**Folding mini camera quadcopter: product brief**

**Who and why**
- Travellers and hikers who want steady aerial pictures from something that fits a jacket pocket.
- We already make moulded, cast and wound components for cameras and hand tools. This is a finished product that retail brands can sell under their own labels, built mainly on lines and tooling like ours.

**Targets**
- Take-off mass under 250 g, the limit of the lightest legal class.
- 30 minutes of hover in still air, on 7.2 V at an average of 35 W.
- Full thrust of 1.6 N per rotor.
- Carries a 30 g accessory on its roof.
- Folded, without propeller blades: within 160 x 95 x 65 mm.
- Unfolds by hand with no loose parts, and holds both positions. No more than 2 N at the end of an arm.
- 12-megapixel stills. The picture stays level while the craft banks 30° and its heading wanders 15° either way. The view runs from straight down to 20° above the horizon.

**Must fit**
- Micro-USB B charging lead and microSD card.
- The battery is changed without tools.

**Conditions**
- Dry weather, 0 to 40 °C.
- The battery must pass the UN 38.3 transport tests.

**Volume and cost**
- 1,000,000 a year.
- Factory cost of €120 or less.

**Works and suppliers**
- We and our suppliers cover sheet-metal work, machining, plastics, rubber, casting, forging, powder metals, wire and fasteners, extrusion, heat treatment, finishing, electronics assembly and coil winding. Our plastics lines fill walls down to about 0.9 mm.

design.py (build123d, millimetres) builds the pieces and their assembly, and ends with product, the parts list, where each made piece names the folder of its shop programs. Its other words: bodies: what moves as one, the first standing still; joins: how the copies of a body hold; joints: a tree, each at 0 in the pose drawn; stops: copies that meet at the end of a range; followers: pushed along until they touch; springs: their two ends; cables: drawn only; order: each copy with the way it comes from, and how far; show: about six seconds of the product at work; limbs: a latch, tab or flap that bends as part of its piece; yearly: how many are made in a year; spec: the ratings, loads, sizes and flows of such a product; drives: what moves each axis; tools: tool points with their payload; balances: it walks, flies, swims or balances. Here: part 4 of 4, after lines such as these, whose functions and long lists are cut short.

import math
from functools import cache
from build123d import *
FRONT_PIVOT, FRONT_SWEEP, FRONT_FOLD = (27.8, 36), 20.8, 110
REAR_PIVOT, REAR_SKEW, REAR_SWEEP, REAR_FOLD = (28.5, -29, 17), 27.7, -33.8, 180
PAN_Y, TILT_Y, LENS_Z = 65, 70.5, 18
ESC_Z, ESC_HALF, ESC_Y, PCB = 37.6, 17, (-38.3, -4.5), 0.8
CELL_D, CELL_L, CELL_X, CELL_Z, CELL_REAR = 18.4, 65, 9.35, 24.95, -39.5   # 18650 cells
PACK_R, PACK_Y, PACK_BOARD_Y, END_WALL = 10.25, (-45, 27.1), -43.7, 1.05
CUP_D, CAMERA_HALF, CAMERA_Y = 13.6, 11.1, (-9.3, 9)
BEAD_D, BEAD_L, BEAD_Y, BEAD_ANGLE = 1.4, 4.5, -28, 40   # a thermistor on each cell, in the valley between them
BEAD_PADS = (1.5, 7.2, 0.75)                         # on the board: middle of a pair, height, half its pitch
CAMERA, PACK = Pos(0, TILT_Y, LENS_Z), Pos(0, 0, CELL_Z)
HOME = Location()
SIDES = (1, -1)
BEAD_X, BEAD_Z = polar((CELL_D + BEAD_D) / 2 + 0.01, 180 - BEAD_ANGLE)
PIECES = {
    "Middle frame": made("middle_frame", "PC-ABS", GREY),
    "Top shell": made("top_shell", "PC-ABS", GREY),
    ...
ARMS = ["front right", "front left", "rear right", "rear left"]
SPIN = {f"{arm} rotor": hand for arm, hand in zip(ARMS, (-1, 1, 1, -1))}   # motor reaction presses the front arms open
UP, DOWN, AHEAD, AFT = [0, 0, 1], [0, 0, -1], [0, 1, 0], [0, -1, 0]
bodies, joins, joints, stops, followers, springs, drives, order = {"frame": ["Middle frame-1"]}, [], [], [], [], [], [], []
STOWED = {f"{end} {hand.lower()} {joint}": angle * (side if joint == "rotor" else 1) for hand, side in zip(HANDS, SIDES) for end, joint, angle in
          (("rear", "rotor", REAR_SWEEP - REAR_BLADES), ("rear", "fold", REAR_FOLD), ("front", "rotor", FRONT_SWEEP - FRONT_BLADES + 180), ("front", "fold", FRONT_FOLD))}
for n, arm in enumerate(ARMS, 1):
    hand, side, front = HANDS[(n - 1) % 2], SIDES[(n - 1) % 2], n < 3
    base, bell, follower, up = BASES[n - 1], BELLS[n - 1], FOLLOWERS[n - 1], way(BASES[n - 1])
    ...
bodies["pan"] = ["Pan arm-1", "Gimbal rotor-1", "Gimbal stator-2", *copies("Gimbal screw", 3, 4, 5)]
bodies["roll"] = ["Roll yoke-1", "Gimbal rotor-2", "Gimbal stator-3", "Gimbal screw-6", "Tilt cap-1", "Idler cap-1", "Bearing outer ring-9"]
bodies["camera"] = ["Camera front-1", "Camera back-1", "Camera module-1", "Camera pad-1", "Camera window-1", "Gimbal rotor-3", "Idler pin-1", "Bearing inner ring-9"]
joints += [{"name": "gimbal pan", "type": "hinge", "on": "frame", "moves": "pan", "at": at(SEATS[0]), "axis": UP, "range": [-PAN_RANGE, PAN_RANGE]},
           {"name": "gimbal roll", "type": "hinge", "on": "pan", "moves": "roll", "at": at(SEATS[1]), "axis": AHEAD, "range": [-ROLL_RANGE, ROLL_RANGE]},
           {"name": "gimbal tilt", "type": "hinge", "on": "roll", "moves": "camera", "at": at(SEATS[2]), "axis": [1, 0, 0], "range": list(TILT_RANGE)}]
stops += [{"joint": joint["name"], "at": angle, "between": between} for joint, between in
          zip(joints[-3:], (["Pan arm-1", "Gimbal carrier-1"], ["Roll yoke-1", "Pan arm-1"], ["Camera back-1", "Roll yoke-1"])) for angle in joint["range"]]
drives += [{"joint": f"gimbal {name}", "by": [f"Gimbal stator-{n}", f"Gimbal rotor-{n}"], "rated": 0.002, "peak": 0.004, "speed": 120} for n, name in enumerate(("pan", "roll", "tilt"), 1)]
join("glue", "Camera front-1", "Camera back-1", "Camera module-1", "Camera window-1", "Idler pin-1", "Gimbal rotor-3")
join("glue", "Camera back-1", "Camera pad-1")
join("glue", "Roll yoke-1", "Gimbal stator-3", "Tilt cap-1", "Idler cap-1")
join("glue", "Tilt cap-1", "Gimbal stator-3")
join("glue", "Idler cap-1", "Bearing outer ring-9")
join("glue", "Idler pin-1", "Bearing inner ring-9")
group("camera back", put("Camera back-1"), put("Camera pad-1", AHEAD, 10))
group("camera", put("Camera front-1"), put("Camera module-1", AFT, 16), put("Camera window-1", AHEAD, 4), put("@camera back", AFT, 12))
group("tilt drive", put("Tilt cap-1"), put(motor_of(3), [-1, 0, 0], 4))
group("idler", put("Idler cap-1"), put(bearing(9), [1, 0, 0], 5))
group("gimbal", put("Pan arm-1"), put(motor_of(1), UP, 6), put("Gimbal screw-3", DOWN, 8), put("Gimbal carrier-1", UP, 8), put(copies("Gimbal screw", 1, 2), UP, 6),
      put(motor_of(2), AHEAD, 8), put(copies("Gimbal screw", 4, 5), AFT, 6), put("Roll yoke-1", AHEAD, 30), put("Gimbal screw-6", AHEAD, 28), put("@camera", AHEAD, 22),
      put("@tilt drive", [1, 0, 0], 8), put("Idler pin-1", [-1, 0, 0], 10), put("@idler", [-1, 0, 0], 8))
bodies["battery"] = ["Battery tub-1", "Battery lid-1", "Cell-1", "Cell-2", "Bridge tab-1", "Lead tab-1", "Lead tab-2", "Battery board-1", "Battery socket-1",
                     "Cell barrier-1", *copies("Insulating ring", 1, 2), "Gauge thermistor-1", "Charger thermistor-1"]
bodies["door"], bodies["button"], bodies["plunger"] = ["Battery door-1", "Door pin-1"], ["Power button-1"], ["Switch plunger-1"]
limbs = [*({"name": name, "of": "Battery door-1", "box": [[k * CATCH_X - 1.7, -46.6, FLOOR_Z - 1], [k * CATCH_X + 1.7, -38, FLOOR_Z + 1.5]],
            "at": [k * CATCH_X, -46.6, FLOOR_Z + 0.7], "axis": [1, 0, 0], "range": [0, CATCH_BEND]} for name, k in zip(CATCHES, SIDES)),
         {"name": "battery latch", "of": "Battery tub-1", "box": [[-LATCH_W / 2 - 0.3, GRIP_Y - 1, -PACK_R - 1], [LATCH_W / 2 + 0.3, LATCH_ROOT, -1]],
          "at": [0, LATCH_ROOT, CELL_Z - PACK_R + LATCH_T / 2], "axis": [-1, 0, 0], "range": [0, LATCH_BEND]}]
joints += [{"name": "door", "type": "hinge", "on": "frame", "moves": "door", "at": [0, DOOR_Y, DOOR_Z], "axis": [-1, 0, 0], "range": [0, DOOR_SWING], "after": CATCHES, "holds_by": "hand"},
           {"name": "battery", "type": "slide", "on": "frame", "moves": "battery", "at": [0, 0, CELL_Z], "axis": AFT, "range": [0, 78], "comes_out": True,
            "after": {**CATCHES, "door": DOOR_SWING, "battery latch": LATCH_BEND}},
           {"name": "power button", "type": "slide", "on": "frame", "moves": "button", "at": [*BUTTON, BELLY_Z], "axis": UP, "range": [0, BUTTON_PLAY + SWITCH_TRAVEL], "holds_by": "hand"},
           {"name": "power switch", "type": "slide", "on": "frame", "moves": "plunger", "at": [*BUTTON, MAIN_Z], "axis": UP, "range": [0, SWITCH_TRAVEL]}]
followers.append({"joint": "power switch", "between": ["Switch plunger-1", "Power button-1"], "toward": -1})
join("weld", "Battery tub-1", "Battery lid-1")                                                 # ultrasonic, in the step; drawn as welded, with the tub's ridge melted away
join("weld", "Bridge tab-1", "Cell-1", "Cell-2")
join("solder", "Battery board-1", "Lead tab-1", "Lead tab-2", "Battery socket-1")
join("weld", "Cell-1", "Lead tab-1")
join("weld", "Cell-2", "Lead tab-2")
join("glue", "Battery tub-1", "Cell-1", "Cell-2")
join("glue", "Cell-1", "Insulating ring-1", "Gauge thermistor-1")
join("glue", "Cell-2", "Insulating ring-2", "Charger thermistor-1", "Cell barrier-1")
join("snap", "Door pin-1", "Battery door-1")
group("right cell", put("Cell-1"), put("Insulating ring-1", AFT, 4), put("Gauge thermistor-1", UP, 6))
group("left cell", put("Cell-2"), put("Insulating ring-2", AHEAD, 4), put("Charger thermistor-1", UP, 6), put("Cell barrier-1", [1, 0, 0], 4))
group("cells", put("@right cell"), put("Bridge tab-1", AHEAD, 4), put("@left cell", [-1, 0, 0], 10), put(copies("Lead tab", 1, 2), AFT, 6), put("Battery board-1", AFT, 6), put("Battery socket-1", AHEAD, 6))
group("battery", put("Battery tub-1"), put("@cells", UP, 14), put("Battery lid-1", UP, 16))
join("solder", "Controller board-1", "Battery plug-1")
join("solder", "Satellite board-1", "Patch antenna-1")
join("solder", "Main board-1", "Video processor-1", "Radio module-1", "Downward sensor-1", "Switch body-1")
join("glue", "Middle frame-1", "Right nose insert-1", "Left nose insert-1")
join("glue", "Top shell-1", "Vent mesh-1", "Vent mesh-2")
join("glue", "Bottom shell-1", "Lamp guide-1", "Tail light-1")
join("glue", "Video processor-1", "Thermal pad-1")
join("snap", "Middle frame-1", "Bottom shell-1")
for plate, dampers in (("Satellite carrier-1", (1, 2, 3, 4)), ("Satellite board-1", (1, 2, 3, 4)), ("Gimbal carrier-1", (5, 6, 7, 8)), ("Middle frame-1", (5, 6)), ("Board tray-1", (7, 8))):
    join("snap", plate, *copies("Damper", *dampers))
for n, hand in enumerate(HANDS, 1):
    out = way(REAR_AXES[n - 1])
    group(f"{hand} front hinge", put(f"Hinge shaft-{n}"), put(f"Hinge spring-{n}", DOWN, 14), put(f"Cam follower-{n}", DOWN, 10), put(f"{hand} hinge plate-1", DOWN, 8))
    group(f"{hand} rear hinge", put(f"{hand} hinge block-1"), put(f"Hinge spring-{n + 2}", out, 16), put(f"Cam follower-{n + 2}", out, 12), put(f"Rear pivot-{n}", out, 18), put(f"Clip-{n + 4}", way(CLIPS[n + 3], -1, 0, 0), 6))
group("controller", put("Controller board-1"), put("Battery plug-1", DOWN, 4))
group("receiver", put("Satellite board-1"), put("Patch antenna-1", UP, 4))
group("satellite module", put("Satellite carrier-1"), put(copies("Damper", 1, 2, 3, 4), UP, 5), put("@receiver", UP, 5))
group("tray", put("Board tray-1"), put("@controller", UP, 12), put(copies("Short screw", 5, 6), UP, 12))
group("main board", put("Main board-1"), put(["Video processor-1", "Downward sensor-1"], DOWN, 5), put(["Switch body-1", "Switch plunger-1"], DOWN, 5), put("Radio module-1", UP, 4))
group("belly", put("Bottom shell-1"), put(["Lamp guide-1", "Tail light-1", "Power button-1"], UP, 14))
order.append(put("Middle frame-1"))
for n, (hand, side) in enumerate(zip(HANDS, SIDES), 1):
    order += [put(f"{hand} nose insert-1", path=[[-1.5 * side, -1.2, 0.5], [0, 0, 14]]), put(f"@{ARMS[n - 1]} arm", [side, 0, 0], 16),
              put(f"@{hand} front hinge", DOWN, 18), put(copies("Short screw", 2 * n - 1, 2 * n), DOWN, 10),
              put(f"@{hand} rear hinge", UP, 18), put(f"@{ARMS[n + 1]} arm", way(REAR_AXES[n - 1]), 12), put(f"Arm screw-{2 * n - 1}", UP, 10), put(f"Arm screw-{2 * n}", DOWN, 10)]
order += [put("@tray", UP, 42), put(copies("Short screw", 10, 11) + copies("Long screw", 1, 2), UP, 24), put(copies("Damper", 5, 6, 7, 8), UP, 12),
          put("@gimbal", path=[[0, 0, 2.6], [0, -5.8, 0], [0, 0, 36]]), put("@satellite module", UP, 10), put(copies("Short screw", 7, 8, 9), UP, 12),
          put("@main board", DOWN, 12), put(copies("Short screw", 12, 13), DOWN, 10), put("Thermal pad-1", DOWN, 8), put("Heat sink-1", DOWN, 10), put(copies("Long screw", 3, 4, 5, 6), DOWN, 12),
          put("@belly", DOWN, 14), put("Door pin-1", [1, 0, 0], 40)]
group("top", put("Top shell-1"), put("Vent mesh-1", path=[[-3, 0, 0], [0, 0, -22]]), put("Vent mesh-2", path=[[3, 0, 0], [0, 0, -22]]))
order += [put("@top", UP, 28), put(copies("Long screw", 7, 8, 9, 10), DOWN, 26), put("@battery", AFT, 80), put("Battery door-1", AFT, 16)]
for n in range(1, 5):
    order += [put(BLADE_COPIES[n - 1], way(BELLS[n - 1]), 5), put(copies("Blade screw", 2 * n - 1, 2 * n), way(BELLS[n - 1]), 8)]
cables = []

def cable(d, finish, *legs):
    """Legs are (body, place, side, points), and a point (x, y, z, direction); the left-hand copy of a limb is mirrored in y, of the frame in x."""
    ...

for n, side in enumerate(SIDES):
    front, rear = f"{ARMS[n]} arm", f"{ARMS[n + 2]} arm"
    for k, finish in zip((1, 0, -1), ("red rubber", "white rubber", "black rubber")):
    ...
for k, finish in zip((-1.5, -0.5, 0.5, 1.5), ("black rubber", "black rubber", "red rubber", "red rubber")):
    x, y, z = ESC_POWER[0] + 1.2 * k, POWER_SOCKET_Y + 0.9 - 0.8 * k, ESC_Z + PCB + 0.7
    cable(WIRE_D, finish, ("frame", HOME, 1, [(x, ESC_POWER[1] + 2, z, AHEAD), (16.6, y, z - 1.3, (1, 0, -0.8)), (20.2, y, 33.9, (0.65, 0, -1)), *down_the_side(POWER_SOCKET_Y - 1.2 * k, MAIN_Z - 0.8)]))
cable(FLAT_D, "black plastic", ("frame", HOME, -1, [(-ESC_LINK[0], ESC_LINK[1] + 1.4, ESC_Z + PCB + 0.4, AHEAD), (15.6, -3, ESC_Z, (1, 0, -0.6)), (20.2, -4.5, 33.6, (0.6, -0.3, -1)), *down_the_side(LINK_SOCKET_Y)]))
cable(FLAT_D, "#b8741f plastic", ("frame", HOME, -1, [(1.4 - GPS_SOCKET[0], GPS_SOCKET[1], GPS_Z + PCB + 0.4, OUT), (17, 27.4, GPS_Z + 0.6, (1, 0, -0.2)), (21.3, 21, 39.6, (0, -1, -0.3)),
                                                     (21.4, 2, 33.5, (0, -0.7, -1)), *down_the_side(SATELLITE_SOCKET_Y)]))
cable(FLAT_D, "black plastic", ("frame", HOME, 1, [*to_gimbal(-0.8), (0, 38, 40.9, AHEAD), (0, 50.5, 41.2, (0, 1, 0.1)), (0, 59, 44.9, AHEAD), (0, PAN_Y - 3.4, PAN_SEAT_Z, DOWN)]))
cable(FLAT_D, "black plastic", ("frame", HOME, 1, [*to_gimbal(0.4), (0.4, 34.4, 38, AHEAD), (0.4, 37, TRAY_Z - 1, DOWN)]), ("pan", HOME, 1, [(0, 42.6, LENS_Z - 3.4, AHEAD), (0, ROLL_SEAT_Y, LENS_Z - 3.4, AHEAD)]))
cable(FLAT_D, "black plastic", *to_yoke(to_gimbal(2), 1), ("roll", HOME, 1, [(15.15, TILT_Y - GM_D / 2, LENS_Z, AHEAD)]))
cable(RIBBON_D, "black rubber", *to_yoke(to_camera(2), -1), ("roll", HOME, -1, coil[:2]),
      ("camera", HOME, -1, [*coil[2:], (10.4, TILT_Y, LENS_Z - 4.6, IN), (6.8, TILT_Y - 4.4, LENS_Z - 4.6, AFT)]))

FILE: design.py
# the thermistors' leads, and the tap between the cells
for side in SIDES:
    for k in SIDES:
        x = CELL_X + BEAD_X
        cable(0.3, "black rubber", ("battery", HOME, side, [(x + 0.2 * k, BEAD_Y - BEAD_L / 2, CELL_Z + BEAD_Z + 0.2 * k, AFT), (BEAD_PADS[0] + k * BEAD_PADS[2], PACK_BOARD_Y + PCB, CELL_Z + BEAD_PADS[1], AFT)]))
cable(0.6, "white rubber", ("battery", PACK, 1, [(0, CELL_REAR + CELL_L, -2.3, (0, -0.5, -1)), (0, 22.5, -3.5, AFT), (0, -22, -3.5, AFT), (0, PACK_BOARD_Y + PCB, -4.6, AFT)]))


def spun(turns):
    return {name: hand * 360 * turns for name, hand in SPIN.items()}


product = {
    "name": "Folding mini camera quadcopter", "yearly": 1000000, "balances": True,
    "pieces": PIECES, "bodies": bodies, "joins": joins, "joints": joints, "stops": stops, "followers": followers, "springs": springs, "limbs": limbs, "drives": drives,
    "tools": [{"on": "Camera window-1", "at": [0, TILT_Y + CAMERA_Y[1], LENS_Z], "payload_kg": 0}, {"on": "Top shell-1", "at": [0, 5, 49], "payload_kg": 0.03}],
    "cables": cables, "order": order,
    "show": [{"light": True, "move": spun(1), "seconds": 0.6},
             {"move": {**spun(4), "gimbal tilt": -90}, "seconds": 1, "steady": True},
             {"move": {**spun(7), "gimbal tilt": 10, "gimbal pan": 18, "gimbal roll": 25}, "seconds": 1, "steady": True},
             {"move": {**spun(9), "gimbal tilt": 0, "gimbal pan": -18, "gimbal roll": -25}, "seconds": 0.7, "steady": True},
             {"move": {**{name: turn + STOWED[name] for name, turn in spun(10).items()}, "gimbal pan": 0, "gimbal roll": 0}, "seconds": 0.7},
             {"move": {f"{arm} fold": REAR_FOLD for arm in ARMS[2:]}, "seconds": 1.2},
             {"move": {f"{arm} fold": FRONT_FOLD for arm in ARMS[:2]}, "seconds": 1}],
    "spec": {"grams": 249, "volts": 7.2, "watts": 35, "run_hours": 0.5, "loads": [{"on": f"Bell cap-{n}", "newtons": 1.6, "way": UP} for n in range(1, 5)]},   # full thrust
}
